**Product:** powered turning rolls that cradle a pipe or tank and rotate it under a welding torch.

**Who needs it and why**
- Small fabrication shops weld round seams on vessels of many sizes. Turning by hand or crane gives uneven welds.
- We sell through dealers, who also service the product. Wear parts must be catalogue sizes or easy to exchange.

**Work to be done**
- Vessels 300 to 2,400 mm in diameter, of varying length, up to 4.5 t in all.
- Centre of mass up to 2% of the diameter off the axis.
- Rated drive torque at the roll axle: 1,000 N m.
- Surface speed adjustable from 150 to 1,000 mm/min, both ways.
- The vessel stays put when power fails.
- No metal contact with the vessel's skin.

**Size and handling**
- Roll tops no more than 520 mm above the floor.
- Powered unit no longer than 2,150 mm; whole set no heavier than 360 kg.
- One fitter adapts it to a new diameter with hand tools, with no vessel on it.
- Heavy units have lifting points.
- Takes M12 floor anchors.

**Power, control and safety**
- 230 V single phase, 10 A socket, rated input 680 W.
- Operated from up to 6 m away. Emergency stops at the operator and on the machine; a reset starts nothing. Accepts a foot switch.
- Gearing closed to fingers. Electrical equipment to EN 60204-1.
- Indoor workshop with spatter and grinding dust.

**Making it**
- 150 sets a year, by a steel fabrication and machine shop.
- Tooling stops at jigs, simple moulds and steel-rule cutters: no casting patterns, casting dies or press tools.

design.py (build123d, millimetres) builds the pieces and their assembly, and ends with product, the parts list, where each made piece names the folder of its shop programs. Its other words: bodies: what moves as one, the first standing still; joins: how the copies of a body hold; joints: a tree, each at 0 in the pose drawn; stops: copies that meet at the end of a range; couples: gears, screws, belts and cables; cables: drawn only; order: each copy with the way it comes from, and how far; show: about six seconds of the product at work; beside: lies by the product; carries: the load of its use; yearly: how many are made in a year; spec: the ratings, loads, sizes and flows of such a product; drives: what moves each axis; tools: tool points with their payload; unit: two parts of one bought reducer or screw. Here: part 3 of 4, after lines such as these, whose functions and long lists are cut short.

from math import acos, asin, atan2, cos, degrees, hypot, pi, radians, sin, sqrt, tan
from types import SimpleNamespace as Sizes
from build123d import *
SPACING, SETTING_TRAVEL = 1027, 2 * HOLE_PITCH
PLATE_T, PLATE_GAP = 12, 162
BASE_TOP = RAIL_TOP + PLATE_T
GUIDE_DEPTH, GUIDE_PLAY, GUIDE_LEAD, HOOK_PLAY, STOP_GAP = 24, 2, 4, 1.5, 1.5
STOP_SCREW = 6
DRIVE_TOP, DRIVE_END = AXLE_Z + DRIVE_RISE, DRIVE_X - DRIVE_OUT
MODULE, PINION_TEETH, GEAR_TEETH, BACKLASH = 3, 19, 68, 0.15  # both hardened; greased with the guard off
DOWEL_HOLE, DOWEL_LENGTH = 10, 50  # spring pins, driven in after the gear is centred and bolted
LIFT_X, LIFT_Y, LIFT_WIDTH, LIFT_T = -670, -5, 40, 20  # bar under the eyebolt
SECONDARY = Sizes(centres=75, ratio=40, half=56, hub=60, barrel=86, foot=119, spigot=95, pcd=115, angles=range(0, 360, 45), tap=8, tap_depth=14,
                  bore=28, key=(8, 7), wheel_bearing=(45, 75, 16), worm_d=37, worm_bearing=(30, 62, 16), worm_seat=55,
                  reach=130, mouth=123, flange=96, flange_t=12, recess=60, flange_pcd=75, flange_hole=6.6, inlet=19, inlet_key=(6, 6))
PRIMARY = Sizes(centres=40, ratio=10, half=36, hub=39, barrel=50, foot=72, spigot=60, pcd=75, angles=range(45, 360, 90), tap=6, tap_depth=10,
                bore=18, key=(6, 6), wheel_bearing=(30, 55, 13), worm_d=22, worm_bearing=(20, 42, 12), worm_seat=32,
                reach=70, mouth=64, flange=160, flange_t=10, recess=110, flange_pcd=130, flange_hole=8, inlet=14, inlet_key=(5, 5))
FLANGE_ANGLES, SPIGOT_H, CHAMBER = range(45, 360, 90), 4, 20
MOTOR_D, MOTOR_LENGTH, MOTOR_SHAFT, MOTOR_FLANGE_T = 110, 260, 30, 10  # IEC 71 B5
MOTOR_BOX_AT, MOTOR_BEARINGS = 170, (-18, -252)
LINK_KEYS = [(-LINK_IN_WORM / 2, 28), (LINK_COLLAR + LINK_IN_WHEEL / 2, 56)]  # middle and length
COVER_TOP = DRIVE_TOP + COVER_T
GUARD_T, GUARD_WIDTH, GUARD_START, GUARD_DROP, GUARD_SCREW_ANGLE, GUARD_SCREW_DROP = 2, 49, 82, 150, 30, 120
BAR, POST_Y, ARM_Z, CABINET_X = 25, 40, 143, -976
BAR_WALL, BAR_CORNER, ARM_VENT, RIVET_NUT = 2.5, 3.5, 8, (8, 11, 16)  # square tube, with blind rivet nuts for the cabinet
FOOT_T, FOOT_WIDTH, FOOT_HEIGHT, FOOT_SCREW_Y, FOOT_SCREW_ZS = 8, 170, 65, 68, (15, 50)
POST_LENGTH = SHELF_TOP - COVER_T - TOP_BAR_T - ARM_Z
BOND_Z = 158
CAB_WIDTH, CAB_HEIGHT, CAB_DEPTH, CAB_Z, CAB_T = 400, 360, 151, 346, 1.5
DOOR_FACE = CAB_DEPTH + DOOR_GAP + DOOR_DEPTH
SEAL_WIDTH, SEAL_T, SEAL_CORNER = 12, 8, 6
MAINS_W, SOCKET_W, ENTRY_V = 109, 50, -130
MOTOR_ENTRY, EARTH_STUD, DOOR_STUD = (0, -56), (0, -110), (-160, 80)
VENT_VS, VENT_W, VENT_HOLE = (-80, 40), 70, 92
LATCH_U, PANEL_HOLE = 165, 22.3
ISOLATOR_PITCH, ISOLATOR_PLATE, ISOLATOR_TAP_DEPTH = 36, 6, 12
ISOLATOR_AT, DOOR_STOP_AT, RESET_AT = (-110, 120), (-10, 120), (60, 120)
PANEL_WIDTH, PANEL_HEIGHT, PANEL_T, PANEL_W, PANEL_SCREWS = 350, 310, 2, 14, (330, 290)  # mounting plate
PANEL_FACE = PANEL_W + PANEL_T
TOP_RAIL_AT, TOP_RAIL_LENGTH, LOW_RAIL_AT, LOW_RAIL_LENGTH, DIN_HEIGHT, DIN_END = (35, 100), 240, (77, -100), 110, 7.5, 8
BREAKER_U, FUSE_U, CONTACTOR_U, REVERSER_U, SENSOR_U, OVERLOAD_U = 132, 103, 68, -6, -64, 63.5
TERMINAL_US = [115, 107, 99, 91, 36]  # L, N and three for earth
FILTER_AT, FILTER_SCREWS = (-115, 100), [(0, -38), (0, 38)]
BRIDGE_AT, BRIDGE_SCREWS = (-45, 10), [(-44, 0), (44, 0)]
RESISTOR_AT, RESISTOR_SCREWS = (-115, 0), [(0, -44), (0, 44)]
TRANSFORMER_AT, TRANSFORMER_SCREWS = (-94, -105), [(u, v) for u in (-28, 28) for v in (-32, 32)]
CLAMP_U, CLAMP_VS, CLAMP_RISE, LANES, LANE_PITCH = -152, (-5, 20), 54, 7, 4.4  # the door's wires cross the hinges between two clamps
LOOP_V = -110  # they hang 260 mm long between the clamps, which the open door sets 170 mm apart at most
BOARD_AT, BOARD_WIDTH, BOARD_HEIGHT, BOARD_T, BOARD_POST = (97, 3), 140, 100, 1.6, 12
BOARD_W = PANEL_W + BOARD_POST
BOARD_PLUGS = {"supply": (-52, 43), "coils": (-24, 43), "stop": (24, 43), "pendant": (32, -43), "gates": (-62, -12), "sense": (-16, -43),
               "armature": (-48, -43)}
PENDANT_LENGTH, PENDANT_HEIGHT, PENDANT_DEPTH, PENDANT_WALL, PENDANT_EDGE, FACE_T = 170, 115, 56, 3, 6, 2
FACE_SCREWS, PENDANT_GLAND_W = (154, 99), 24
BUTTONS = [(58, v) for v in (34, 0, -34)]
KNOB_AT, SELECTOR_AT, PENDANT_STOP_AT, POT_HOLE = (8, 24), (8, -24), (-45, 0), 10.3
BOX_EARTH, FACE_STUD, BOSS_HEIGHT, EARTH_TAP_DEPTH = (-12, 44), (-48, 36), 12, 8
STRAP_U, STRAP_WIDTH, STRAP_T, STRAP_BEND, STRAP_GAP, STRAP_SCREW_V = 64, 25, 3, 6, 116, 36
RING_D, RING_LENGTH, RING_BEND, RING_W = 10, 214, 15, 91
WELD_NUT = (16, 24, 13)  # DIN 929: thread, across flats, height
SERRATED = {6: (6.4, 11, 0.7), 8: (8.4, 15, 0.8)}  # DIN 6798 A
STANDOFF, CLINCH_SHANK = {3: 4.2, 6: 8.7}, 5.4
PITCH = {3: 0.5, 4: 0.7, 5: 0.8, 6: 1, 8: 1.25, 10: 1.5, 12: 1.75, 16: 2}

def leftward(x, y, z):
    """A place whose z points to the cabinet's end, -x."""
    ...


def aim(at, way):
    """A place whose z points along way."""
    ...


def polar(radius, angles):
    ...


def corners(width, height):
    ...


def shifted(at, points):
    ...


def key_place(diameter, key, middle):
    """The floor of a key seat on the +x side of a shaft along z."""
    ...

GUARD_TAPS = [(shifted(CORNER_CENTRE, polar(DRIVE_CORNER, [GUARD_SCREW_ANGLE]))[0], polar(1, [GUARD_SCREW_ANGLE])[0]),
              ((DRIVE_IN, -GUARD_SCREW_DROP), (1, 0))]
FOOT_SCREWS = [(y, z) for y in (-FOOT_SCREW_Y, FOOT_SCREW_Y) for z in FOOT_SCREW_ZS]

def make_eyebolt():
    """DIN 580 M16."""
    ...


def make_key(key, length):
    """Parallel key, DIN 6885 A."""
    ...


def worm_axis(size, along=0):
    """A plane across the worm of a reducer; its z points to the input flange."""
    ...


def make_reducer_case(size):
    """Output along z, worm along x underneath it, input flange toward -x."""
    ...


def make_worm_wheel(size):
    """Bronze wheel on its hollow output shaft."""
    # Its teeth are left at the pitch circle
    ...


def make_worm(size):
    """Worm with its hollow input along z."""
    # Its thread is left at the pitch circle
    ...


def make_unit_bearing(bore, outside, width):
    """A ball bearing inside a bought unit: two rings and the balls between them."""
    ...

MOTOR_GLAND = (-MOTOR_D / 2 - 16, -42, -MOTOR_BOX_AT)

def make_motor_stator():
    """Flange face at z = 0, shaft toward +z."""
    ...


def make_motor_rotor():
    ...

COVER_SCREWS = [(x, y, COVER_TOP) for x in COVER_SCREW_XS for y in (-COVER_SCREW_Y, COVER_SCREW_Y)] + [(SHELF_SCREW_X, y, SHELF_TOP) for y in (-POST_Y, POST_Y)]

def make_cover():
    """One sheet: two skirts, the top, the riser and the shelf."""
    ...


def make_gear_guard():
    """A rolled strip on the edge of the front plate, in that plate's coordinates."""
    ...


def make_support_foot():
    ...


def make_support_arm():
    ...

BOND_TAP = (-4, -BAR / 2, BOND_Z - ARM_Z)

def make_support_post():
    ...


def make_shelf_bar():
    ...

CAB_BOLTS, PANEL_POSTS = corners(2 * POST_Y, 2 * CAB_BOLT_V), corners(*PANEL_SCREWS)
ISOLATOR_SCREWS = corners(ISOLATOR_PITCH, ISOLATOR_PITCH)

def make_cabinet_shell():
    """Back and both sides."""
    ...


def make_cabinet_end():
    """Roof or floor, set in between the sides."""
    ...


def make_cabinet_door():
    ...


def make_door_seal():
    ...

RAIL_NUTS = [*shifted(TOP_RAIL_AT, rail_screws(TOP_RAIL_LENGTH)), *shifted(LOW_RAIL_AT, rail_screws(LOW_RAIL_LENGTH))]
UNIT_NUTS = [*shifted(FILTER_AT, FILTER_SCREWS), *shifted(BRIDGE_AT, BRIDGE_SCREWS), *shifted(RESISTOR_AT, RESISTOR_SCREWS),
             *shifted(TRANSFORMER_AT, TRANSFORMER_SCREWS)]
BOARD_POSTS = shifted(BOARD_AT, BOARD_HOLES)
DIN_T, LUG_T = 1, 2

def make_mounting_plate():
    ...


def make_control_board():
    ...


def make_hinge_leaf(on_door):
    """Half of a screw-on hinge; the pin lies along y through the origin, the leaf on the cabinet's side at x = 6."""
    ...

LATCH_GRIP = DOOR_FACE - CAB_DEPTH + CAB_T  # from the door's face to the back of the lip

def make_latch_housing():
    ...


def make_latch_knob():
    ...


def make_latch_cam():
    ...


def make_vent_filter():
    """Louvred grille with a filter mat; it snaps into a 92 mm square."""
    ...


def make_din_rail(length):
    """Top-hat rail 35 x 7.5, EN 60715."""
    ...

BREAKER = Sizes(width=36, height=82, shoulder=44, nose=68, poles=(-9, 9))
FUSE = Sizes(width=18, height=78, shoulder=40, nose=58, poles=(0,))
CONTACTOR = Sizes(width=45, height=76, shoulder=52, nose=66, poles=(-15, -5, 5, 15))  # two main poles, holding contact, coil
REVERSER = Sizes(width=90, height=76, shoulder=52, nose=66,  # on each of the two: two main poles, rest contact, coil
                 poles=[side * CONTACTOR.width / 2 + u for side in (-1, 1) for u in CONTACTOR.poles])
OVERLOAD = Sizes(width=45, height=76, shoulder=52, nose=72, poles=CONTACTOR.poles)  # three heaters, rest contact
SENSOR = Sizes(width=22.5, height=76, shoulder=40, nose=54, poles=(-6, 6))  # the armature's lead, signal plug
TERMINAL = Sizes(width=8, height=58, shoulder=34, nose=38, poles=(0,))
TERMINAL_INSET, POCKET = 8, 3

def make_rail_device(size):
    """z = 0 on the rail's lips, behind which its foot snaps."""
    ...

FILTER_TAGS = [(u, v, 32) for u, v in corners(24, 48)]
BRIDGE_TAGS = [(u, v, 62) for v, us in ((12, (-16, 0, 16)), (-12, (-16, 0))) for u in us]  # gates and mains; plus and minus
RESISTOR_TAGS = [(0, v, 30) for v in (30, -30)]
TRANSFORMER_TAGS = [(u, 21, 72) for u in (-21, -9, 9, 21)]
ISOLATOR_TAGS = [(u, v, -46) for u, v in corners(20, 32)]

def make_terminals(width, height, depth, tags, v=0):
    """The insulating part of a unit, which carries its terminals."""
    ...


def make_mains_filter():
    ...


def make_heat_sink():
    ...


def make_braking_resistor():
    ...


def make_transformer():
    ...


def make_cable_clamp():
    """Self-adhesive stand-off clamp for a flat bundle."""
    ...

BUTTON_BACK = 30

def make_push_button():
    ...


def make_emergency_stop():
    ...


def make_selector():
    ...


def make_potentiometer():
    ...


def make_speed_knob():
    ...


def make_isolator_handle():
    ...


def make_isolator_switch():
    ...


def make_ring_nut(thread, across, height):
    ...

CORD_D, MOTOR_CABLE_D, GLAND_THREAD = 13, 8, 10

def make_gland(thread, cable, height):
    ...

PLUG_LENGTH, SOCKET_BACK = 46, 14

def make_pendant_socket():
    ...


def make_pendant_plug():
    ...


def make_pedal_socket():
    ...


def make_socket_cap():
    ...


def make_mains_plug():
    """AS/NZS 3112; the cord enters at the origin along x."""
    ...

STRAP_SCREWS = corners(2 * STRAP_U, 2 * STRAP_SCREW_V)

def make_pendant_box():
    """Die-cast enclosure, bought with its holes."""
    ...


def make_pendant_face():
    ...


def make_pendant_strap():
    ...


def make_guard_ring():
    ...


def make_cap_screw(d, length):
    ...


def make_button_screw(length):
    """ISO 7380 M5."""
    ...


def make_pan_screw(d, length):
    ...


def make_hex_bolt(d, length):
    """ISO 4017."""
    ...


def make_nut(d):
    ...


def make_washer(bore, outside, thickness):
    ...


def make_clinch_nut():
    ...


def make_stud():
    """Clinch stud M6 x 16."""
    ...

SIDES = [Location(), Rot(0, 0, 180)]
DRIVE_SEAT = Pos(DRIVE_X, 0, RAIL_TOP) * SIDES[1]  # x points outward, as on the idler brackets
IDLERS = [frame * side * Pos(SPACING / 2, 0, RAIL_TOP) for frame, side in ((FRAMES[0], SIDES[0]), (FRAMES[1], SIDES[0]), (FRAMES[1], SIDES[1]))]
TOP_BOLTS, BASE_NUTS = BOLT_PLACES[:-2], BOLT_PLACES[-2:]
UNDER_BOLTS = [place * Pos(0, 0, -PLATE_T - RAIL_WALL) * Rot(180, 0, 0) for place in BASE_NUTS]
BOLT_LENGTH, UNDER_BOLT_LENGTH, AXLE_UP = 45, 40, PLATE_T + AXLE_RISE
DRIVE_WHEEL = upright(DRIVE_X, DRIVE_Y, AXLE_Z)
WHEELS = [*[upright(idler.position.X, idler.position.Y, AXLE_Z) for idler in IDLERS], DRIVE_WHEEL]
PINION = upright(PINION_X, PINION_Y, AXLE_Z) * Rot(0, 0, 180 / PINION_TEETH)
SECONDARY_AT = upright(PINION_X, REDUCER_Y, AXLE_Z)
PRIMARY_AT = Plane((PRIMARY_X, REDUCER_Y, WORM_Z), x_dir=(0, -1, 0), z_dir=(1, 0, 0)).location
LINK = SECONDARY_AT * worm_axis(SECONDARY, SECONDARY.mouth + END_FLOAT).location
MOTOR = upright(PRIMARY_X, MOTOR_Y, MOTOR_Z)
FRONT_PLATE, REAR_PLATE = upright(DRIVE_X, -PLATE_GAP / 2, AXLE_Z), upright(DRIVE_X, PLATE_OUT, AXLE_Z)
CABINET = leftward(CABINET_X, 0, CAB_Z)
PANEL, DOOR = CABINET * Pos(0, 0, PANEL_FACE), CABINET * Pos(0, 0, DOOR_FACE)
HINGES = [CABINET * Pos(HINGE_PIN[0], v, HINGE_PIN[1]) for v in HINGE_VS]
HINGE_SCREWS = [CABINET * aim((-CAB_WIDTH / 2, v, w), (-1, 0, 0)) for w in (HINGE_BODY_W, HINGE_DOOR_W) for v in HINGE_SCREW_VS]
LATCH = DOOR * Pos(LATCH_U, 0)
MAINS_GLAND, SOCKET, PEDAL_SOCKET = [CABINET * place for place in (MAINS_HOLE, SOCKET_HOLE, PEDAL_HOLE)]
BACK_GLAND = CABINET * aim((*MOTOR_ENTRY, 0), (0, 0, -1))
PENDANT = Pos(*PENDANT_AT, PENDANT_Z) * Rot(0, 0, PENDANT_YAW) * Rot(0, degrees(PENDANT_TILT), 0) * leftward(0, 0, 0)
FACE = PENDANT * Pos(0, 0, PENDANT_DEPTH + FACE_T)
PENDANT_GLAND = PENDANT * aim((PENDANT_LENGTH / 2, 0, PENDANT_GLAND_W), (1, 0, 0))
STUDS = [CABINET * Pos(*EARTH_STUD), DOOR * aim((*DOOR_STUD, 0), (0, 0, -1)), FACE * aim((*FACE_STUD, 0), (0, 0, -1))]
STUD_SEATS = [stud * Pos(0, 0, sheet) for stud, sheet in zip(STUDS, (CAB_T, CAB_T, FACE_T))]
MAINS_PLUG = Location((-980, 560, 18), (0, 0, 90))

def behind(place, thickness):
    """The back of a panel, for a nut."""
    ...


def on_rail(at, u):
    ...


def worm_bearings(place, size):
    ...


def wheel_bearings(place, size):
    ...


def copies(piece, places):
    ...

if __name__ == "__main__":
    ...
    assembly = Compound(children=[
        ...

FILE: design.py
        LINK * key_place(SECONDARY.inlet, SECONDARY.inlet_key, LINK_KEYS[0][0]).location * make_key(SECONDARY.inlet_key, LINK_KEYS[0][1]),  # Worm key-1
        LINK * key_place(PRIMARY.bore, PRIMARY.key, LINK_KEYS[1][0]).location * make_key(PRIMARY.key, LINK_KEYS[1][1]),  # Link key-1
        PRIMARY_AT * make_reducer_case(PRIMARY),  # Primary case-1
        PRIMARY_AT * Rot(0, 0, -90) * make_worm_wheel(PRIMARY),  # Primary wheel-1
        MOTOR * Pos(0, 0, PRIMARY.reach) * Rot(180, 0, 0) * make_worm(PRIMARY),  # Primary worm-1
        *copies(make_unit_bearing(*PRIMARY.wheel_bearing), wheel_bearings(PRIMARY_AT, PRIMARY)),  # Primary wheel bearing
        *copies(make_unit_bearing(*PRIMARY.worm_bearing), worm_bearings(PRIMARY_AT, PRIMARY)),  # Primary worm bearing
        *copies(make_hex_bolt(PRIMARY.tap, 20), [SECONDARY_AT * behind(worm_axis(SECONDARY, SECONDARY.reach).location * Pos(x, y), SECONDARY.flange_t) for x, y in polar(PRIMARY.pcd / 2, FLANGE_ANGLES)]),  # Flange bolt
        MOTOR * make_motor_stator(),  # Motor stator-1
        MOTOR * make_motor_rotor(),  # Motor rotor-1
        *copies(make_unit_bearing(17, 40, 12), [MOTOR * Pos(0, 0, z) for z in MOTOR_BEARINGS]),  # Motor bearing
        *copies(make_cap_screw(8, 20), [MOTOR * behind(Pos(x, y), MOTOR_FLANGE_T) for x, y in polar(PRIMARY.flange_pcd / 2, FLANGE_ANGLES)]),  # Motor screw
        FRONT_PLATE * Pos(0, 0, PLATE_T - GUARD_WIDTH) * make_gear_guard(),  # Gear guard-1
        *copies(make_button_screw(10), [FRONT_PLATE * aim((*at, PLATE_T / 2), way) * Pos(0, 0, GUARD_T) for at, way in GUARD_TAPS]),  # Guard screw
        Location() * make_cover(),  # Cover-1
        *copies(make_button_screw(10), [Pos(*at) for at in COVER_SCREWS]),  # Cover screw
        Pos(LIFT_X, LIFT_Y, COVER_TOP) * make_eyebolt(),  # Eyebolt-1
        leftward(DRIVE_END, 0, BASE_TOP) * make_support_foot(),  # Support foot-1
        *copies(make_support_arm(), [leftward(DRIVE_END - FOOT_T, y, ARM_Z + BAR / 2) for y in (-POST_Y, POST_Y)]),  # Support arm
        *copies(make_support_post(), [Pos(CABINET_X + BAR / 2, y, ARM_Z) for y in (-POST_Y, POST_Y)]),  # Support post
        *copies(make_washer(*RIVET_NUT), [CABINET * behind(Pos(u, v), 0) for u, v in CAB_BOLTS]),  # Post nut
        Pos(CABINET_X, 0, ARM_Z + POST_LENGTH) * make_shelf_bar(),  # Shelf bar-1
        *copies(make_cap_screw(10, 20), [leftward(DRIVE_END - FOOT_T, y, BASE_TOP + z) for y, z in FOOT_SCREWS]),  # Support screw
        aim((CABINET_X + BAR / 2 + BOND_TAP[0], -POST_Y - BAR / 2, BOND_Z), (0, -1, 0)) * make_button_screw(10),  # Bonding screw-1
        CABINET * make_cabinet_shell(),  # Cabinet shell-1
        *copies(make_cabinet_end(), [CABINET * side for side in SIDES]),  # Cabinet end
        *copies(make_washer(*SERRATED[8]), [CABINET * Pos(u, v, CAB_T) for u, v in CAB_BOLTS]),  # Cabinet washer
        *copies(make_cap_screw(8, 20), [CABINET * Pos(u, v, CAB_T + SERRATED[8][2]) for u, v in CAB_BOLTS]),  # Cabinet screw
        *copies(make_washer(6, STANDOFF[6], PANEL_W), [CABINET * Pos(u, v) for u, v in PANEL_POSTS]),  # Plate standoff
        *copies(make_stud(), STUDS),  # Earth stud
        *copies(make_washer(*SERRATED[6]), STUD_SEATS),  # Earth washer
        *copies(make_nut(6), [seat * Pos(0, 0, SERRATED[6][2]) for seat in STUD_SEATS]),  # Earth nut
        *copies(make_vent_filter(), [CABINET * Plane((-CAB_WIDTH / 2, v, VENT_W), x_dir=(0, 0, 1), z_dir=(-1, 0, 0)).location for v in VENT_VS]),  # Vent filter
        *copies(make_gland(20, CORD_D, 24), [MAINS_GLAND, PENDANT_GLAND]),  # Cord gland
        *copies(make_ring_nut(20, 26, 5), [behind(MAINS_GLAND, CAB_T), behind(PENDANT_GLAND, PENDANT_WALL), behind(SOCKET, CAB_T)]),  # Gland nut
        BACK_GLAND * make_gland(16, MOTOR_CABLE_D, 18),  # Motor gland-1
        behind(BACK_GLAND, CAB_T) * make_ring_nut(16, 22, 5),  # Motor gland nut-1
        SOCKET * make_pendant_socket(),  # Pendant socket-1
        SOCKET * make_pendant_plug(),  # Pendant plug-1
        PEDAL_SOCKET * make_pedal_socket(),  # Pedal socket-1
        behind(PEDAL_SOCKET, CAB_T) * make_ring_nut(16, 19, 3),  # Pedal socket nut-1
        PEDAL_SOCKET * make_socket_cap(),  # Socket cap-1
        MAINS_PLUG * make_mains_plug(),  # Mains plug-1
        CABINET * Pos(0, 0, PANEL_W) * make_mounting_plate(),  # Mounting plate-1
        *copies(make_clinch_nut(), [behind(PANEL * Pos(u, v), PANEL_T) for u, v in RAIL_NUTS + UNIT_NUTS]),  # Plate nut
        *copies(make_cap_screw(6, 12), [PANEL * Pos(u, v) for u, v in PANEL_POSTS]),  # Plate screw
        PANEL * Pos(*TOP_RAIL_AT) * make_din_rail(TOP_RAIL_LENGTH),  # Switchgear rail-1
        PANEL * Pos(*LOW_RAIL_AT) * make_din_rail(LOW_RAIL_LENGTH),  # Terminal rail-1
        *copies(make_pan_screw(4, 6), [*[PANEL * Pos(u, v, DIN_T) for u, v in RAIL_NUTS], *[PANEL * Pos(u, v, LUG_T) for u, v in UNIT_NUTS]]),  # Panel screw
        on_rail(TOP_RAIL_AT, BREAKER_U) * make_rail_device(BREAKER),  # Circuit breaker-1
        on_rail(TOP_RAIL_AT, FUSE_U) * make_rail_device(FUSE),  # Control fuse-1
        on_rail(TOP_RAIL_AT, CONTACTOR_U) * make_rail_device(CONTACTOR),  # Main contactor-1
        on_rail(TOP_RAIL_AT, REVERSER_U) * make_rail_device(REVERSER),  # Reversing contactor-1
        on_rail(TOP_RAIL_AT, SENSOR_U) * make_rail_device(SENSOR),  # Current transducer-1
        on_rail(LOW_RAIL_AT, OVERLOAD_U) * make_rail_device(OVERLOAD),  # Overload relay-1

        *copies(make_rail_device(TERMINAL), [on_rail(LOW_RAIL_AT, u) for u in TERMINAL_US[:2]]),  # Terminal block
        *copies(make_rail_device(TERMINAL), [on_rail(LOW_RAIL_AT, u) for u in TERMINAL_US[2:]]),  # Earth terminal
        PANEL * Pos(*FILTER_AT) * make_mains_filter(),  # Mains filter-1
        PANEL * Pos(*FILTER_AT) * make_terminals(40, 60, 8, FILTER_TAGS),  # Filter terminals-1
        PANEL * Pos(*BRIDGE_AT) * make_heat_sink(),  # Heat sink-1
        PANEL * Pos(*BRIDGE_AT) * make_terminals(50, 40, 24, BRIDGE_TAGS),  # Thyristor bridge-1
        PANEL * Pos(*RESISTOR_AT) * make_braking_resistor(),  # Braking resistor-1
        PANEL * Pos(*RESISTOR_AT) * make_terminals(12, 72, 8, RESISTOR_TAGS),  # Resistor terminals-1
        PANEL * Pos(*TRANSFORMER_AT) * make_transformer(),  # Transformer-1
        PANEL * Pos(*TRANSFORMER_AT) * make_terminals(54, 12, 20, TRANSFORMER_TAGS, 21),  # Transformer terminals-1
        *copies(make_cable_clamp(), [PANEL * Pos(CLAMP_U, CLAMP_VS[0]), behind(DOOR * Pos(CLAMP_U, CLAMP_VS[1]), CAB_T)]),  # Cable clamp
        *copies(make_washer(3, STANDOFF[3], BOARD_POST), [CABINET * Pos(u, v, PANEL_W) for u, v in BOARD_POSTS]),  # Board standoff
        CABINET * Pos(*BOARD_AT, BOARD_W) * make_control_board(),  # Control board-1
        *copies(make_pan_screw(3, 8), [CABINET * Pos(u, v, BOARD_W + BOARD_T) for u, v in BOARD_POSTS]),  # Board screw
        CABINET * make_cabinet_door(),  # Cabinet door-1
        DOOR * Pos(0, 0, -CAB_T - SEAL_T) * make_door_seal(),  # Door seal-1
        *copies(make_hinge_leaf(False), HINGES),  # Hinge fixed leaf
        *copies(make_hinge_leaf(True), HINGES),  # Hinge door leaf
        *copies(make_pan_screw(4, 8), [place * Pos(0, 0, 3) for place in HINGE_SCREWS]),  # Hinge screw
        *copies(make_clinch_nut(), [behind(place, CAB_T) for place in HINGE_SCREWS]),  # Hinge nut
        LATCH * make_latch_housing(),  # Latch housing-1
        LATCH * make_latch_knob(),  # Latch knob-1
        LATCH * Pos(0, 0, -LATCH_GRIP) * make_latch_cam(),  # Latch cam-1
        behind(LATCH, LATCH_GRIP + 5) * make_pan_screw(4, 10),  # Latch screw-1
        DOOR * Pos(*ISOLATOR_AT) * make_isolator_handle(),  # Isolator handle-1
        DOOR * Pos(*ISOLATOR_AT) * make_isolator_switch(),  # Isolator switch-1
        *copies(make_pan_screw(4, 16), [DOOR * Pos(u, v, ISOLATOR_PLATE) for u, v in shifted(ISOLATOR_AT, ISOLATOR_SCREWS)]),  # Isolator screw
        DOOR * Pos(*RESET_AT) * make_push_button(),  # Reset button-1
        *copies(make_emergency_stop(), [DOOR * Pos(*DOOR_STOP_AT), FACE * Pos(*PENDANT_STOP_AT)]),  # Emergency stop
        *copies(make_ring_nut(22, 26, 4), [*[behind(DOOR * Pos(*at), CAB_T) for at in ((LATCH_U, 0), RESET_AT, DOOR_STOP_AT)], *[behind(FACE * Pos(*at), FACE_T) for at in (*BUTTONS, SELECTOR_AT, PENDANT_STOP_AT)]]),  # Panel nut
        PENDANT * make_pendant_box(),  # Pendant box-1
        PENDANT * Pos(*BOX_EARTH, BOSS_HEIGHT) * make_pan_screw(4, 6),  # Earth screw-1
        FACE * Pos(0, 0, -FACE_T) * make_pendant_face(),  # Pendant face-1
        *copies(make_pan_screw(4, 10), [FACE * Pos(u, v) for u, v in corners(*FACE_SCREWS)]),  # Face screw
        *copies(make_push_button(), [FACE * Pos(*at) for at in BUTTONS]),  # Pendant button
        FACE * Pos(*SELECTOR_AT) * make_selector(),  # Direction selector-1
        FACE * Pos(*KNOB_AT) * make_potentiometer(),  # Speed potentiometer-1
        FACE * Pos(*KNOB_AT) * make_ring_nut(10, 14, 2.5),  # Potentiometer nut-1
        FACE * Pos(*KNOB_AT) * make_speed_knob(),  # Speed knob-1
        *copies(make_pendant_strap(), [PENDANT * Pos(u, 0) for u in (-STRAP_U, STRAP_U)]),  # Pendant strap
        PENDANT * Pos(0, 0, RING_W) * make_guard_ring(),  # Guard ring-1
        *copies(make_cap_screw(6, 12), [PENDANT * behind(Pos(u, v), STRAP_T) for u, v in STRAP_SCREWS]),  # Strap screw
    ])


# ================================================================ the product
def spot(place, *point):
    return [round(c, 3) for c in (place * Pos(*point)).position]


def way(place, *vector):
    return [round(c, 5) for c in (place * Pos(*vector)).position - place.position]


def run(piece, count, group=0):
    """The names of one group of a piece's copies."""
    return [f"{piece}-{group * count + k + 1}" for k in range(count)]


def one(*pieces):
    return [f"{piece}-1" for piece in pieces]


GREY, LIGHT_GREY, BLACK = "#8f9499 paint", "#c9cdcb paint", "black paint"
STEEL, SHEET, BRIGHT, DARK, MOULDED = "mild steel S235", "steel DC01", "zinc steel", "blackened steel", "black plastic"
MADE = {
    **{name: (STEEL, GREY) for name in (
        "Rail", "Rail rib", "Tie plate", "End plate", "Conduit", "Rail ledge", "Idler base", "Guide bar", "Idler side plate", "Gusset", "End web", "Lifting lug", "Axle saddle",
        "Drive base", "Drive front plate", "Drive rear plate", "Back web", "Gear shroud", "Lifting bar", "Gear guard", "Cover",
        "Support foot", "Support arm", "Support post", "Shelf bar")},
    **{name: (STEEL, BLACK) for name in ("Rim", "Hub", "Drive hub", "Drum disc", "Gear disc", "Pendant face", "Pendant strap", "Guard ring")},
    **{name: (STEEL, DARK) for name in (
        "Bearing spacer", "Drive bearing spacer", "Idler spacer", "Gear side spacer", "Axle keeper", "Pinion housing", "End washer")},
    **{name: ("steel C45", DARK) for name in ("Idler axle", "Drive axle")},
    **{name: (SHEET, LIGHT_GREY) for name in ("Cabinet shell", "Cabinet end", "Cabinet door")},
    "Drum gear": ("alloy steel 42CrMo4", DARK),
    "Pinion shaft": ("case-hardening steel 16MnCr5", DARK),
    "Tyre": ("rubber", "black rubber"),
    "Mounting plate": ("galvanised steel DX51D", BRIGHT),
    "Door seal": ("foam", "black rubber"),
    "Control board": ("FR4", "green plastic"),
}


def thread(male, d, start, end, pitch=None):
    return {"male": male, "d": d, "pitch": pitch or PITCH[d], "from": list(start), "to": list(end)}


def bought(name, finish, grams=None, material=None, threads=None, **more):
    stated = {"grams": grams, "material": material, "threads": threads}
    return {"bought": name, "finish": finish, **{word: value for word, value in stated.items() if value}, **more}


def case_threads(size):
    sides = [thread(False, size.tap, (x, y, side * size.half), (x, y, side * (size.half - size.tap_depth)))
             for x, y in polar(size.pcd / 2, size.angles) for side in (-1, 1)]
    flange = worm_axis(size, size.reach).location
    tapped = polar(size.flange_pcd / 2, FLANGE_ANGLES) if size.flange_hole == 8 else []
    return sides + [thread(False, 8, spot(flange, x, y, 0), spot(flange, x, y, -size.flange_t)) for x, y in tapped]


REDUCER_NAME = "double worm gearbox NMRV 040/075 reducer 10:1 x 40:1, 360 N m, IEC 71 B5 input, supplied coupled, oil filled and sealed"


def reducer(stage, size, case, wheel, worm, bearings):
    return {f"{stage} case": bought(REDUCER_NAME, "#b9bec4 paint", case, "aluminium A380", case_threads(size)),
            f"{stage} wheel": bought(REDUCER_NAME, "bronze", wheel, "phosphor bronze"),
            f"{stage} worm": bought(REDUCER_NAME, "steel", worm, "case-hardening steel 16MnCr5"),
            f"{stage} wheel bearing": bought(REDUCER_NAME, "steel", bearings[0], "bearing steel 100Cr6"),
            f"{stage} worm bearing": bought(REDUCER_NAME, "steel", bearings[1], "bearing steel 100Cr6")}


MOTOR_NAME = "permanent-magnet DC motor 180 V 500 W 1750 rpm, IEC 71 B5"
FILTER_NAME = "mains filter 250 V 10 A"
BRIDGE_NAME = "half-controlled thyristor bridge 230 V 25 A on its heat sink"
RESISTOR_NAME = "aluminium-clad braking resistor 27 ohm 50 W"
TRANSFORMER_NAME = "safety isolating transformer EN 61558-2-6, 230 V to 24 V 50 VA with thermal fuse"
NECK = [thread(True, 22, (0, 0, 0), (0, 0, -14), 1)]
BOUGHT = {
    "Bracket washer": bought("small washer ISO 7092 M16 17x28x2.5, 300 HV", BRIGHT, 7.6, "steel C45"),
    "Bracket lock washer": bought("spring lock washer DIN 7980 M16", BRIGHT, 7, "spring steel"),
    "Bracket bolt": bought(f"ISO4762 M16x{BOLT_LENGTH}", DARK),
    "Bracket nut": bought("ISO4032 M16", DARK),
    "Under bolt": bought(f"ISO4017 M16x{UNDER_BOLT_LENGTH}", DARK),
    "Stop screw": bought(f"ISO4762 M{STOP_SCREW}x16", BRIGHT),
    "Base nut": bought("hexagon weld nut DIN 929 M16", GREY, 29, STEEL, [thread(False, 16, (0, 0, 0), (0, 0, WELD_NUT[2]))]),
    "Wheel bearing outer": bought("ball bearing 6208-2RS C3 40x80x18", "steel", 260, "bearing steel 100Cr6"),
    "Wheel bearing inner": bought("ball bearing 6208-2RS C3 40x80x18", "steel", 110, "bearing steel 100Cr6"),
    "Circlip": bought("internal circlip DIN 472 80x2.5", DARK, 22, "spring steel", flexible=True),
    "Axle circlip": bought("external circlip DIN 471 40x1.75", DARK, 6, "spring steel", flexible=True),
    "Axle shim": bought("shim ring DIN 988 28x40x2", "steel", 10, "spring steel"),
    "Axle lock washer": bought("spring lock washer DIN 7980 M12", BRIGHT, 3, "spring steel"),
    "Axle screw": bought("ISO4762 M12x35", DARK),
    "Keeper screw": bought("ISO4762 M10x20", DARK),
    "Gear screw": bought("ISO4762 M10x45", DARK),
    "Gear dowel": bought(f"slotted spring pin ISO 8752 {DOWEL_HOLE}x{DOWEL_LENGTH}", DARK, 19, "spring steel"),
    "Pinion bearing outer": bought("ball bearing 6307-2RS C3 35x80x21", "steel", 335, "bearing steel 100Cr6"),
    "Pinion bearing inner": bought("ball bearing 6307-2RS C3 35x80x21", "steel", 125, "bearing steel 100Cr6"),
    "Housing bolt": bought("ISO4762 M10x25", DARK),
    "Output key": bought("parallel key DIN 6885 A 8x7x70", "steel", 30, "steel C45"),
    "End screw": bought("ISO10642 M8x20", DARK),
    **reducer("Secondary", SECONDARY, 4700, 2400, 950, (250, 200)),
    **reducer("Primary", PRIMARY, 1200, 520, 220, (115, 70)),
    "Link shaft": bought(REDUCER_NAME, "steel", 230, "steel C45"),
    "Worm key": bought(REDUCER_NAME, "steel", 8, "steel C45"),
    "Link key": bought(REDUCER_NAME, "steel", 15, "steel C45"),
    "Flange bolt": bought(REDUCER_NAME, BRIGHT, 6, "bolt steel 23MnB4", [thread(True, PRIMARY.tap, (0, 0, 0), (0, 0, -20))]),
    "Reducer screw": bought("ISO10642 M8x30", DARK),
    "Motor stator": bought(MOTOR_NAME, BLACK, 6300, STEEL),
    "Motor rotor": bought(MOTOR_NAME, "copper", 4200, "electrical steel M400-50A"),
    "Motor bearing": bought(MOTOR_NAME, "steel", 65, "bearing steel 100Cr6"),
    "Motor screw": bought("ISO4762 M8x20", DARK),
    "Guard screw": bought("ISO7380 M5x10", BRIGHT),
    "Cover screw": bought("ISO7380 M5x10", DARK),
    "Eyebolt": bought("lifting eyebolt DIN 580 M16", BRIGHT, 280, "steel C45", [thread(True, 16, (0, 0, 0), (0, 0, -27))]),
    "Support screw": bought("ISO4762 M10x20", DARK),
    "Bonding screw": bought("ISO7380 M5x10", DARK),  # takes the workshop's bonding lead
    "Post nut": bought("blind rivet nut M8, knurled, with a flush head", BRIGHT, 5, "cold-heading steel C10C",  # its bulge behind the wall is left out
                       [thread(False, 8, (0, 0, 0), (0, 0, RIVET_NUT[2]))]),
    "Cabinet washer": bought("serrated lock washer DIN 6798 A M8", BRIGHT, 0.8, "spring steel"),  # bites through the paint, and earths the drive bracket
    "Cabinet screw": bought("ISO4762 M8x20", BRIGHT),
    "Plate standoff": bought(f"STANDOFF M6x{PANEL_W}", BRIGHT),
    "Earth stud": bought("STUD M6x16", BRIGHT),
    "Earth washer": bought("serrated lock washer DIN 6798 A M6", BRIGHT, 0.4, "spring steel"),
    "Earth nut": bought("ISO4032 M6", BRIGHT),
    "Vent filter": bought("snap-in vent grille with filter mat 105x105", "#c9cdcb plastic", 70, "ABS V0"),
    "Cord gland": bought("cable gland M20x1.5 for 10 to 14 mm", MOULDED, 12, "PA6", [thread(True, 20, (0, 0, 0), (0, 0, -GLAND_THREAD), 1.5)]),
    "Gland nut": bought("gland lock nut M20x1.5", MOULDED, 3, "PA6", [thread(False, 20, (0, 0, 0), (0, 0, 5), 1.5)]),
    "Motor gland": bought("cable gland M16x1.5 for 5 to 10 mm", MOULDED, 8, "PA6", [thread(True, 16, (0, 0, 0), (0, 0, -GLAND_THREAD), 1.5)]),
    "Motor gland nut": bought("gland lock nut M16x1.5", MOULDED, 2, "PA6", [thread(False, 16, (0, 0, 0), (0, 0, 5), 1.5)]),
    "Pendant socket": bought("keyed round panel socket, 11 poles and earth, 5 A", "chrome", 25, "zinc",
                             [thread(True, 20, (0, 0, 0), (0, 0, -SOCKET_BACK), 1.5), thread(True, 20, (0, 0, 3), (0, 0, 12), 1)]),
    "Pendant plug": bought("keyed round cable plug, 11 poles and earth, 5 A", MOULDED, 40, "PA6", [thread(False, 20, (0, 0, 3), (0, 0, 12), 1)]),
    "Pedal socket": bought("keyed round panel socket 16 mm, 2 poles, 5 A", "chrome", 12, "zinc",
                           [thread(True, 16, (0, 0, 0), (0, 0, -SOCKET_BACK), 1), thread(True, 16, (0, 0, 3), (0, 0, 9), 1)]),
    "Pedal socket nut": bought("panel nut M16x1", BRIGHT, 2, "zinc", [thread(False, 16, (0, 0, 0), (0, 0, 3), 1)]),
    "Socket cap": bought("screw cap for a 16 mm round socket", "chrome", 10, "zinc", [thread(False, 16, (0, 0, 3), (0, 0, 9), 1)]),
    "Mains plug": bought("mains plug 250 V 10 A with earth", MOULDED, 60, "PVC"),
    "Plate nut": bought("CLINCH M4", BRIGHT),
    "Plate screw": bought("ISO4762 M6x12", BRIGHT),
    "Switchgear rail": bought(f"top-hat rail EN 60715 35x7.5, {TOP_RAIL_LENGTH} long", BRIGHT, 75, "galvanised steel DX51D"),
    "Terminal rail": bought(f"top-hat rail EN 60715 35x7.5, {LOW_RAIL_LENGTH} long", BRIGHT, 30, "galvanised steel DX51D"),
    "Panel screw": bought("ISO7045 M4x6", BRIGHT),
    "Circuit breaker": bought("two-pole circuit breaker 230 V C10 A", "white plastic", 230, "PA6 V0"),
    "Control fuse": bought("rail fuse holder with fuse 2 A", "white plastic", 60, "PA6 V0"),
    "Main contactor": bought("contactor 230 V 12 A, coil 24 V AC", "dark grey plastic", 200, "PA6-GF30 V0"),
    "Reversing contactor": bought("interlocked pair of contactors without links, each 2 NO + 1 NC, 220 V DC 9 A, coils 24 V AC", "dark grey plastic", 420, "PA6-GF30 V0"),
    "Current transducer": bought("Hall current transducer for a rail, 20 A DC to 10 kHz, supply 5 V, output 0.5 to 4.5 V, reinforced insulation", "grey plastic", 70, "PA6 V0"),
    "Overload relay": bought("thermal overload relay on its rail holder, AC and DC, 2.8 to 4 A set to 3.5 A, class 10, 1 NC, hand reset", "dark grey plastic", 190, "PA6-GF30 V0"),
    "Terminal block": bought("rail terminal block 4 mm2 32 A", "grey plastic", 14, "PA6 V0"),
    "Earth terminal": bought("rail earth terminal block 4 mm2, bonded to its rail", "#7fb020 plastic", 22, "PA6 V0"),
    "Mains filter": bought(FILTER_NAME, "steel", 170, "galvanised steel DX51D"),
    "Filter terminals": bought(FILTER_NAME, MOULDED, 20, "PA6 V0"),
    "Heat sink": bought(BRIDGE_NAME, "aluminium", 260, "aluminium 6063-T6"),
    "Thyristor bridge": bought(BRIDGE_NAME, MOULDED, 120, "PBT-GF30 V0"),
    "Braking resistor": bought(RESISTOR_NAME, "aluminium", 90, "aluminium 6063-T6"),
    "Resistor terminals": bought(RESISTOR_NAME, MOULDED, 10, "bakelite"),
    "Transformer": bought(TRANSFORMER_NAME, "dark grey paint", 1180, "electrical steel M400-50A"),
    "Transformer terminals": bought(TRANSFORMER_NAME, "grey plastic", 20, "PA6 V0"),
    "Cable clamp": bought("self-adhesive stand-off cable clamp", "white plastic", 9, "PA6 V0"),
    "Board standoff": bought(f"STANDOFF M3x{BOARD_POST}", BRIGHT),
    "Board screw": bought("ISO7045 M3x8", BRIGHT),
    "Hinge fixed leaf": bought("screw-on cabinet hinge 40 mm", DARK, 30, "zinc"),
    "Hinge door leaf": bought("screw-on cabinet hinge 40 mm", DARK, 17, "zinc"),
    "Hinge screw": bought("ISO7045 M4x8", BRIGHT),
    "Hinge nut": bought("CLINCH M4", BRIGHT),
    "Latch housing": bought("key-locking quarter-turn wing latch 22 mm", "chrome", 35, "zinc", [thread(True, 22, (0, 0, 0), (0, 0, -18), 1)]),
    "Latch knob": bought("key-locking quarter-turn wing latch 22 mm", MOULDED, 30, "zinc", [thread(False, 4, (0, 0, -LATCH_GRIP - 3.8), (0, 0, 8.2 - LATCH_GRIP))]),
    "Latch cam": bought("ramped cam for a quarter-turn latch, reach 30", BRIGHT, 20, STEEL),
    "Latch screw": bought("ISO7045 M4x10", BRIGHT),
    "Isolator handle": bought("lockable red isolator handle 48x48, for four screws 36x36", "#c0281e plastic", 40, "PA6"),
    "Isolator switch": bought("two-pole isolator switch 230 V 20 A, for four screws 36x36", "dark grey plastic", 110, "PA6-GF30 V0",
                              [thread(False, 4, (u, v, -CAB_T), (u, v, -CAB_T - ISOLATOR_TAP_DEPTH)) for u, v in ISOLATOR_SCREWS]),
    "Isolator screw": bought("ISO7045 M4x16", BRIGHT),
    "Reset button": bought("push button 22 mm with lamp 24 V, 3 A", "chrome", 35, "zinc", NECK),
    "Emergency stop": bought("emergency stop button 22 mm, latching, normally closed, 24 V 3 A", "#c0281e plastic", 40, "PA6", NECK),
    "Panel nut": bought("panel nut M22x1", BRIGHT, 5, "zinc", [thread(False, 22, (0, 0, 0), (0, 0, 4), 1)]),
    "Pendant box": bought("die-cast control enclosure 170x115x56, drilled", BLACK, 420, "aluminium A380",
                          [thread(False, 6, (u, v, 0), (u, v, BOSS_HEIGHT)) for u, v in STRAP_SCREWS]
                          + [thread(False, 4, (*BOX_EARTH, BOSS_HEIGHT), (*BOX_EARTH, BOSS_HEIGHT - EARTH_TAP_DEPTH))]
                          + [thread(False, 4, (u, v, PENDANT_DEPTH), (u, v, PENDANT_DEPTH - 12)) for u, v in corners(*FACE_SCREWS)]),
    "Earth screw": bought("ISO7045 M4x6", BRIGHT),
    "Face screw": bought("ISO7045 M4x10", BRIGHT),
    "Pendant button": bought("metal push button 22 mm, 24 V 3 A", "chrome", 35, "zinc", NECK),
    "Direction selector": bought("selector switch 22 mm, three positions, 24 V 3 A", MOULDED, 35, "PA6", NECK),
    "Speed potentiometer": bought("potentiometer 10 kohm 2 W", "steel", 25, "zinc", [thread(True, 10, (0, 0, -FACE_T), (0, 0, 6), 0.75)]),
    "Potentiometer nut": bought("panel nut M10x0.75", BRIGHT, 2, "zinc", [thread(False, 10, (0, 0, 0), (0, 0, 2.5), 0.75)]),
    "Speed knob": bought("push-on knob for a knurled 6 mm shaft", MOULDED, 6, "ABS"),
    "Strap screw": bought("ISO4762 M6x12", DARK),
}


# ---------------------------------------------------------------- what moves as one
def idler_weldment(k):
    return [*run("Idler base", 1, k), *run("Guide bar", 2, k), *run("Idler side plate", 2, k), *run("Gusset", 4, k), *run("End web", 2, k),
            *run("Lifting lug", 2, k), *run("Axle saddle", 2, k)]


def of_top_bolts(piece, k):
    """The copies at those bolts of a bracket that go in from above."""
    return run(piece, len(TOP_BOLTS))[4 * k:4 * k + 4]


def bolt_washers(k):
    return of_top_bolts("Bracket washer", k) + of_top_bolts("Bracket lock washer", k)


def under_bolt(n):
    return [f"Under bolt-{n + 1}", *[f"Bracket {washer}-{len(TOP_BOLTS) + n + 1}" for washer in ("lock washer", "washer")]]


HUBS, HUB_SPACERS = [*run("Hub", 3), "Drive hub-1"], [*run("Bearing spacer", 3), "Drive bearing spacer-1"]


def wheel_fixed(k):
    return [*run("Wheel bearing inner", 2, k), HUB_SPACERS[k]]


def discs(k):
    return run("Drum disc", 2, k) if k < 3 else ["Drum disc-7", "Gear disc-1"]


def wheel_turning(k):
    return [*run("Tyre", 1, k), *run("Rim", 1, k), HUBS[k], *discs(k), *run("Wheel bearing outer", 2, k), *run("Circlip", 2, k)]


def reducer_fixed(stage):
    return [f"{stage} case-1", *run(f"{stage} wheel bearing", 2), *run(f"{stage} worm bearing", 2)]


def reducer_parts(stage):
    return reducer_fixed(stage) + one(f"{stage} wheel", f"{stage} worm")


SWITCHGEAR = one("Circuit breaker", "Control fuse", "Main contactor", "Reversing contactor", "Current transducer")
TERMINALS = [*run("Terminal block", 2), *run("Earth terminal", 3), "Overload relay-1"]
PANEL_UNITS = one("Mains filter", "Filter terminals", "Heat sink", "Thyristor bridge", "Braking resistor", "Resistor terminals", "Transformer",
                  "Transformer terminals", "Cable clamp")
PENDANT_CONTROLS = [*run("Pendant button", 3), "Direction selector-1", "Emergency stop-2"]
PENDANT_NUTS = run("Panel nut", 8)[3:]
BRACKETS = ["idler bracket 1", "idler bracket 2", "idler bracket 3", "drive bracket"]
FREE_WHEELS = ["free wheel 1", "free wheel 2", "free wheel 3"]
BODIES = {
    "frames": run("Rail", 4),
    **{BRACKETS[k]: [*idler_weldment(k), *bolt_washers(k), *wheel_fixed(k), *run("Idler spacer", 2, k), *run("Idler axle", 1, k),
                     *run("Axle circlip", 2, k), *run("Axle shim", 2, k), *run("Axle lock washer", 2, k), *run("Axle screw", 2, k)] for k in range(3)},
    **{FREE_WHEELS[k]: wheel_turning(k) for k in range(3)},
    "drive bracket": [
        *one("Drive base", "Drive front plate", "Drive rear plate", "Back web", "Gear shroud", "Lifting bar", "Drive axle", "Axle keeper", "Gear side spacer",
             "Pinion housing", "Pinion bearing outer", "Motor stator", "Gear guard", "Cover", "Eyebolt", "Support foot", "Shelf bar", "Bonding screw",
             "Cabinet shell", "Earth stud", "Earth washer", "Earth nut",
             "Motor gland", "Motor gland nut", "Pendant socket", "Pendant plug", "Pedal socket", "Pedal socket nut", "Socket cap",
             "Mounting plate", "Switchgear rail", "Terminal rail", "Control board",
             "Pendant box", "Earth screw", "Pendant face", "Speed potentiometer", "Potentiometer nut", "Speed knob", "Guard ring"),
        "Earth stud-3", "Earth washer-3", "Earth nut-3",
        "End web-7", "Axle lock washer-7", "Axle screw-7", *run("Guide bar", 2, 3), *bolt_washers(3), *wheel_fixed(3), *reducer_fixed("Secondary"), *reducer_fixed("Primary"),
        *SWITCHGEAR, *TERMINALS, *PANEL_UNITS, *PENDANT_CONTROLS, *PENDANT_NUTS,
        *[name for piece, count in (
            ("Keeper screw", 2), ("Reducer screw", 8), ("Housing bolt", 4), ("Flange bolt", 4), ("Motor bearing", 2), ("Motor screw", 4), ("Guard screw", 2), ("Cover screw", 6),
            ("Support arm", 2), ("Support post", 2), ("Support screw", 4), ("Cabinet end", 2), ("Cabinet washer", 4), ("Cabinet screw", 4), ("Plate standoff", 4),
            ("Vent filter", 2), ("Cord gland", 2), ("Gland nut", 3), ("Plate screw", 4), ("Panel screw", 14), ("Plate nut", 14), ("Board standoff", 6),
            ("Base nut", 2), ("Post nut", 4), ("Board screw", 6), ("Hinge fixed leaf", 2), ("Hinge screw", 4), ("Hinge nut", 4), ("Face screw", 4), ("Pendant strap", 2), ("Strap screw", 4))
          for name in run(piece, count)]],
    "drive wheel": [*wheel_turning(3), "Drum gear-1", *run("Gear screw", 6), *run("Gear dowel", 2)],
    "pinion": one("Pinion shaft", "Pinion bearing inner", "Output key", "Secondary wheel", "End washer", "End screw"),
    "link": one("Link shaft", "Worm key", "Link key", "Secondary worm", "Primary wheel"),
    "rotor": one("Motor rotor", "Primary worm"),
    "door": [*one("Cabinet door", "Door seal", "Latch housing", "Isolator handle", "Isolator switch", "Reset button", "Emergency stop"), *run("Hinge door leaf", 2),
             *run("Hinge screw", 4, 1), *run("Hinge nut", 4, 1), *run("Panel nut", 3), *run("Isolator screw", 4), "Earth stud-2", "Earth washer-2", "Earth nut-2", "Cable clamp-2"],
    "latch": one("Latch knob", "Latch cam", "Latch screw"),
    **{f"{part} {k + 1}": [f"Bracket {part}-{k + 1}"] for part in ("bolt", "nut") for k in range(len(TOP_BOLTS))},
    **{f"bolt {len(TOP_BOLTS) + n + 1}": under_bolt(n) for n in range(len(UNDER_BOLTS))},
}


def joined(how, firsts, seconds):
    return [[a, b, how] for a in firsts for b in seconds]


# Welds are MAG fillets; the cabinet's corners and the pendant's guard are TIG.
# The guide bars' way stays free of beads: the end plates are welded inside the channels, and the ledge is stitched from above.
LOCKED = {"End screw": (1, "Pinion shaft-1"), "Gear screw": (6, "Gear disc-1"), "Keeper screw": (2, "Drive rear plate-1"), "Housing bolt": (4, "Pinion housing-1"),
          "Reducer screw": (8, "Secondary case-1"), "Motor screw": (4, "Primary case-1"), "Support screw": (4, "Back web-1")}
JOINS = [
    *[join for k in range(4) for join in joined("weld", run("Rail", 1, k), run("Rail rib", 3, k) + run("Tie plate", 2, k // 2) + run("End plate", 2, k // 2))],
    *joined("weld", one("Conduit", "Rail ledge"), ["Rail-2"]),
    ["Gear shroud-1", "Drive front plate-1", "weld"],
    *[join for k in range(6) for join in (
        *joined("weld", run("Idler side plate", 1, k), [*run("Idler base", 1, k // 2), *run("Gusset", 2, k), *run("End web", 2, k // 2), *run("Lifting lug", 1, k), *run("Axle saddle", 1, k)]),
        *joined("weld", run("Gusset", 2, k), run("Idler base", 1, k // 2)))],
    *joined("weld", one("Drive front plate", "Drive rear plate"), [*one("Drive base", "Back web", "Lifting bar"), "End web-7"]),
    *[join for k in range(3) for join in joined("weld", run("Guide bar", 2, k), run("Idler base", 1, k))],
    *joined("weld", ["Drive base-1"], ["Back web-1", "End web-7", *run("Guide bar", 2, 3), *run("Base nut", 2)]),
    *[join for k in range(4) for join in (
        *joined("weld", discs(k), [*run("Rim", 1, k), HUBS[k]]), *joined("overmould", run("Tyre", 1, k), run("Rim", 1, k)),
        *joined("press", run("Wheel bearing outer", 2, k), [HUBS[k]]), *joined("snap", run("Circlip", 2, k), [HUBS[k]]))],
    *[join for k in range(3) for join in joined("snap", run("Axle circlip", 2, k), run("Idler axle", 1, k))],
    *joined("press", run("Gear dowel", 2), one("Gear disc", "Drum gear")),
    *joined("press", one("Pinion bearing inner", "Output key"), ["Pinion shaft-1"]),
    ["Pinion bearing outer-1", "Pinion housing-1", "press"],
    *[join for screw, (count, tapped) in LOCKED.items() for join in joined("glue", run(screw, count), [tapped])],
    *[join for k in range(2) for join in (*joined("weld", run("Support arm", 1, k), ["Support foot-1", *run("Support post", 1, k)]),
                                          *joined("weld", run("Support post", 1, k), ["Shelf bar-1"]))],
    *[join for k in range(2) for join in joined("crimp", run("Post nut", 2, 1 - k), run("Support post", 1, k))],
    *joined("weld", run("Cabinet end", 2), ["Cabinet shell-1"]),
    *joined("press", [*run("Plate standoff", 4), *run("Hinge nut", 4), "Earth stud-1"], ["Cabinet shell-1"]),
    *joined("snap", run("Vent filter", 2), ["Cabinet shell-1"]),
    *joined("press", run("Board standoff", 6) + run("Plate nut", 14), ["Mounting plate-1"]),
    *joined("snap", SWITCHGEAR, ["Switchgear rail-1"]),
    *joined("snap", TERMINALS, ["Terminal rail-1"]),
    *joined("press", [*run("Hinge nut", 4, 1), "Earth stud-2"], ["Cabinet door-1"]),
    *joined("glue", ["Door seal-1", "Cable clamp-2"], ["Cabinet door-1"]),
    ["Cable clamp-1", "Mounting plate-1", "glue"],
    ["Speed knob-1", "Speed potentiometer-1", "press"],
    ["Earth stud-3", "Pendant face-1", "press"],
    *joined("weld", run("Pendant strap", 2), ["Guard ring-1"]),
    *joined("rests", [*run("Pendant strap", 2), "Guard ring-1"], ["Cover-1"]),
]

# ---------------------------------------------------------------- axes
X, Y, Z = [1, 0, 0], [0, 1, 0], [0, 0, 1]
LEFT, FRONT, BELOW = [-1, 0, 0], [0, -1, 0], [0, 0, -1]
# A setting slides freely, but can be bolted only at the holes: 0, 180 or 360 mm
# The drive bracket stays hooked under the ledge at every setting. For the crane, the stop screw is taken out and the bracket slid past the frame's middle.
NUT_OFF, BOLT_LIFT, LIFT_OFF = 18 * 360, 29, 620
SETTING_RANGE = [-STOP_GAP, SETTING_TRAVEL + STOP_GAP]
LATCH_TURN, DOOR_SWING = 90, 110
MOTOR_RPM, GEAR_RATIO = 1750, GEAR_TEETH / PINION_TEETH
TOTAL_RATIO = PRIMARY.ratio * SECONDARY.ratio * GEAR_RATIO  # 1432: 1.22 rpm, 1152 mm a minute at the tyre


def unscrewed(turn, *brackets):
    """The joints of these brackets' nuts, and of their bolts from below."""
    return {f"{'nut' if n < len(TOP_BOLTS) else 'bolt'} {n + 1}": turn for k in brackets for n in range(4 * k, 4 * k + 4)}


def drawn(lift, *brackets):
    """The joints of these brackets' bolts from above."""
    return {f"bolt {n + 1}": lift for n in range(len(TOP_BOLTS)) if n // 4 in brackets}


def hinge(name, on, place, axis, **more):
    return {"name": name, "type": "hinge", "on": on, "moves": name, "at": spot(place, 0, 0, 0), "axis": axis, **more}


JOINTS = [
    *[{"name": f"setting {k + 1}", "type": "slide", "on": "frames", "moves": BRACKETS[k], "at": spot(seat, 0, 0, 0), "axis": way(seat, -1, 0, 0),
       "range": SETTING_RANGE, "after": {**unscrewed(NUT_OFF, k), **drawn(BOLT_LIFT, k)}, "lifts_off": k < len(IDLERS)}
      for k, seat in enumerate((*IDLERS, DRIVE_SEAT))],
    *[{"name": f"bolt {k + 1}", "type": "slide", "on": BRACKETS[k // 4], "moves": f"bolt {k + 1}", "at": spot(place, 0, 0, 0), "axis": Z,
       "range": [0, BOLT_LIFT], "comes_out": True, "after": {f"nut {k + 1}": NUT_OFF}, "holds_by": "hand"} for k, place in enumerate(TOP_BOLTS)],
    *[{"name": f"nut {k + 1}", "type": "screw", "on": f"bolt {k + 1}", "moves": f"nut {k + 1}", "at": spot(place, 0, 0, 0), "axis": BELOW,
       "pitch": PITCH[16], "range": [0, NUT_OFF], "comes_out": True} for k, place in enumerate(TOP_BOLTS)],
    *[{"name": f"bolt {k + 1}", "type": "screw", "on": "drive bracket", "moves": f"bolt {k + 1}", "at": spot(place, 0, 0, 0), "axis": BELOW,
       "pitch": PITCH[16], "range": [0, NUT_OFF], "comes_out": True} for k, place in enumerate(UNDER_BOLTS, len(TOP_BOLTS))],
    *[hinge(FREE_WHEELS[k], BRACKETS[k], WHEELS[k], Y) for k in range(3)],
    hinge("drive wheel", "drive bracket", DRIVE_WHEEL, Y),
    hinge("pinion", "drive bracket", PINION, Y),
    hinge("link", "drive bracket", LINK, X),
    hinge("rotor", "drive bracket", MOTOR, Y),
    hinge("door", "drive bracket", HINGES[0], BELOW, range=[0, DOOR_SWING], after={"latch": LATCH_TURN}, holds_by="hand"),
    hinge("latch", "door", LATCH, LEFT, range=[0, LATCH_TURN], holds_by=["Latch knob-1", "Latch housing-1"]),
]

# ---------------------------------------------------------------- wiring
FIXED = "drive bracket"
WIRE_D, THIN_D, BEND = 2.8, 2, 3.5  # 1.5 and 0.5 mm2; bend radius in diameters
BROWN, BLUE, EARTH, RED, SHEATH, LOOM = "brown plastic", "blue plastic", "#7fb020 plastic", "red plastic", "black rubber", "grey plastic"


def bent(body, place, d, *corners):
    """Points along straight runs with round bends."""
    at = [Vector(spot(place, *corner)) for corner in corners]
    through = [(at[0], at[1] - at[0])]
    for before, corner, after in zip(at, at[1:], at[2:]):
        come, go = (corner - before).normalized(), (after - corner).normalized()
        cut = BEND * d * tan(radians(come.get_angle(go)) / 2)
        through += [(corner - come * cut, come), (corner + go * cut, go)]
    through.append((at[-1], at[-1] - at[-2]))
    return [[body, [round(c, 2) for c in point], [round(c, 4) for c in heading.normalized()]] for point, heading in through]


def flowing(*points):
    """Points along a cord that hangs freely."""
    return [[FIXED, list(point), [round(c, 4) for c in (Vector(after) - Vector(before)).normalized()]] for before, point, after in zip(points, points[1:], points[2:])]


def cable(d, finish, *stretches):
    return {"d": d, "finish": finish, "through": [point for stretch in stretches for point in stretch]}


def wire(finish, start, end, w, d=WIRE_D, bow=0, via=None):
    """From one terminal out to the depth w, across at right angles or by a corner via, and in to the other. A link within one row bows round the wires between."""
    square = min(abs(start[0] - end[0]), abs(start[1] - end[1])) > 2.2 * BEND * d
    across = [(*via, w)] if via else [((start[0] + end[0]) / 2, start[1] + bow, w)] if bow else [(start[0], end[1], w)] if square else []
    return cable(d, finish, bent(FIXED, CABINET, d, start, (*start[:2], w), *across, (*end[:2], w), end))


def pole(size, rail_at, u, number, end):
    """A terminal of a device on a rail; end is 1 at the top and -1 at the bottom."""
    return u + size.poles[number], rail_at[1] + end * (size.height / 2 - TERMINAL_INSET), PANEL_FACE + DIN_HEIGHT + size.shoulder - POCKET


def tags(at, points):
    return [(at[0] + u, at[1] + v, PANEL_FACE + w - POCKET) for u, v, w in points]


def door_wire(finish, start, end, lane, d=WIRE_D):
    """From a fitting on the door through its clamp, in a slack loop beside the hinges, and through the mounting plate's clamp."""
    u, w = CLAMP_U + (lane - (LANES - 1) / 2) * LANE_PITCH, 112 - 2 * lane
    door_w, plate_w = DOOR_FACE - CAB_T - CLAMP_RISE, PANEL_FACE + CLAMP_RISE
    clamped = (u, CLAMP_VS[1] - 10, door_w)
    return cable(d, finish, bent("door", CABINET, d, start, (*start[:2], door_w), (u, 48, door_w), clamped),
                 bent(FIXED, CABINET, d, clamped, (u, LOOP_V, door_w), (u, LOOP_V, plate_w), (u, 20, plate_w), (u, 50, w), (*end[:2], w), end)[2:])


BLOCK_IN, BLOCK_OUT = [[pole(TERMINAL, LOW_RAIL_AT, u, 0, end) for u in TERMINAL_US] for end in (-1, 1)]
BREAKER_IN, BREAKER_OUT = [[pole(BREAKER, TOP_RAIL_AT, BREAKER_U, n, end) for n in range(2)] for end in (1, -1)]
FUSE_IN, FUSE_OUT = [pole(FUSE, TOP_RAIL_AT, FUSE_U, 0, end) for end in (1, -1)]
MAIN_IN, MAIN_OUT = [[pole(CONTACTOR, TOP_RAIL_AT, CONTACTOR_U, n, end) for n in range(4)] for end in (1, -1)]
TURN_IN, TURN_OUT = [[pole(REVERSER, TOP_RAIL_AT, REVERSER_U, n, end) for n in range(8)] for end in (1, -1)]
SENSOR_IN, SENSOR_OUT, SENSOR_PLUG = [pole(SENSOR, TOP_RAIL_AT, SENSOR_U, n, end) for n, end in ((0, -1), (0, 1), (1, -1))]
OVERLOAD_IN, OVERLOAD_OUT = [[pole(OVERLOAD, LOW_RAIL_AT, OVERLOAD_U, n, end) for n in range(4)] for end in (1, -1)]
FILTER, BRIDGE = tags(FILTER_AT, FILTER_TAGS), tags(BRIDGE_AT, BRIDGE_TAGS)
RESISTOR, TRANSFORMER = tags(RESISTOR_AT, RESISTOR_TAGS), tags(TRANSFORMER_AT, TRANSFORMER_TAGS)
ISOLATOR = [(ISOLATOR_AT[0] + u, ISOLATOR_AT[1] + v, DOOR_FACE + w + POCKET) for u, v, w in ISOLATOR_TAGS]
PLUG_HEIGHT = {"supply": 9, "coils": 9, "stop": 9, "pendant": 7.5, "sense": 7.5, "gates": 13.5, "armature": 13.5}  # where the leads end, over the board

PLUG = {name: (BOARD_AT[0] + u, BOARD_AT[1] + v, BOARD_W + BOARD_T + PLUG_HEIGHT[name]) for name, (u, v) in BOARD_PLUGS.items()}
SUPPLY, COILS, ARMATURE = [[(PLUG[name][0] + (n - (count - 1) / 2) * pitch, *PLUG[name][1:]) for n in range(count)]
                           for name, count, pitch in (("supply", 2, 5.08), ("coils", 6, 5.08), ("armature", 2, 7.62))]
STUD_END = (EARTH_STUD[0] + 7.5, EARTH_STUD[1], CAB_T + 1.5)
MAINS_SPLIT, MOTOR_SPLIT = (CAB_WIDTH / 2 - 25, ENTRY_V, MAINS_W), (*MOTOR_ENTRY, 30)
PENDANT_SPLIT = (PENDANT_LENGTH / 2 - 12, 0, PENDANT_GLAND_W)
CONTROL_BACK = PENDANT_DEPTH + FACE_T - BUTTON_BACK
SOCKET_END = (CAB_WIDTH / 2 - SOCKET_BACK, ENTRY_V, SOCKET_W)
BOX_LUGS = [(BOX_EARTH[0] + side * 5, BOX_EARTH[1], BOSS_HEIGHT + 1) for side in (1, -1)]
FACE_LUG = (FACE_STUD[0] + 7.5, FACE_STUD[1], PENDANT_DEPTH - 1.5)
PENDANT_LEADS = [*[(at, CONTROL_BACK, 2) for at in (*BUTTONS, PENDANT_STOP_AT)], (SELECTOR_AT, CONTROL_BACK, 3), (KNOB_AT, PENDANT_DEPTH + FACE_T - 18, 3)]

# Rails:   230 V AC, 10 A plug, 3 A at the motor's rating: cord, terminals, isolator, breaker, filter, main contactor, thyristor bridge.
#          0 to 180 V DC, 3.5 A, 5.2 A at a start: bridge, current transducer, reversing contactors, overload relay, motor cable (2 x 1.5 mm2 and earth).
#          24 V AC, 2 A, PELV: safety isolating transformer, fuse, board; it feeds the coils, the buttons and the board's 5 V regulator.
#          Its return is earthed at the transformer (EN 60204-1), so an earth fault in the stop chain blows the fuse. All its wires are insulated
#          for 300/500 V, and those in the door's loop are sheathed as well.
# Motor:   the board fires the bridge through the gate lead, and holds the speed by the armature's voltage (two wires, to a divider and
#          an isolation amplifier) and current (three-core sense lead). The Hall transducer lies in the bridge's DC lead, so it also
#          reads what freewheels. No encoder, no fan.
# Heat:    the overload relay's three heaters carry the armature's current, ripple and all, and its contact (3) lies in the lead of the main
#          contactor's coil. Set to 3.5 A, it lets go at about 4 A rms: the rated torque takes 3 A at full speed and 3.7 A at a tenth.
#          A stall, 5.5 to 7 A, trips it within two minutes; the board blocks the bridge before that, after 5 s at its current limit.
# Turning: reversing contactors, terminals 0 to 3 forward and 4 to 7 reverse. The bridge feeds main poles 0, 1 and 4, 5; their outputs are
#          linked crosswise, and go to the overload relay. The coils are 3 and 7. They switch only while the bridge is blocked.
# Brake:   rest contacts 2 and 6 lie in series with the resistor, across the armature: it is in circuit only while both contactors are off.
# Stops:   the door's and the pendant's emergency stops are in series with the main contactor's coil (3), which holds itself (2) after a reset.
#          They also drop the board's ready relay, which feeds both direction coils and picks up only on start or jog: a reset starts nothing.
# Earth:   cord, cabinet, door, motor, pendant and the 24 V return each have their own wire to the three earth terminals, which their rail bridges.
# Pendant: start, stop, jog, direction, speed and emergency stop take eleven cores of its cord; the twelfth earths its box and face.
#          The foot switch's socket lies across the jog button.
MOTOR_CABLE_END = tuple((CABINET.inverse() * MOTOR * Pos(*MOTOR_GLAND)).position)
MOTOR_DROP_W, MOTOR_LOOP_V = -47, -156
CABLES = [
    cable(CORD_D, SHEATH, bent(FIXED, CABINET, CORD_D, MAINS_SPLIT, (CAB_WIDTH / 2 + 70, ENTRY_V, MAINS_W), (CAB_WIDTH / 2 + 70, CORD_D / 2 - CAB_Z, MAINS_W), (-60, CORD_D / 2 - CAB_Z, MAINS_W)),
          [["frames", spot(MAINS_PLUG, 0, 0, 0), way(MAINS_PLUG, 1, 0, 0)]]),
    cable(CORD_D, SHEATH, bent(FIXED, PENDANT, CORD_D, PENDANT_SPLIT, (PENDANT_LENGTH / 2 + 26, 0, PENDANT_GLAND_W)),
          flowing((-1041, -150, 609), (-1036, -220, 594), (-1029, -280, 558), (-1024, -303, 494), (-1031, -306, 429), (-1052, -306, 369), (-1091, -306, 322),
                  (-1124, -306, 275), (-1146, -306, 226), (-1148, -310, 170), (-1112, -315, 128), (-1062, -318, 128), (-1033, -312, 172), (-1026, -285, 208), (-1026, -246, 216)),
          [[FIXED, spot(SOCKET, 0, 0, PLUG_LENGTH), Y]]),
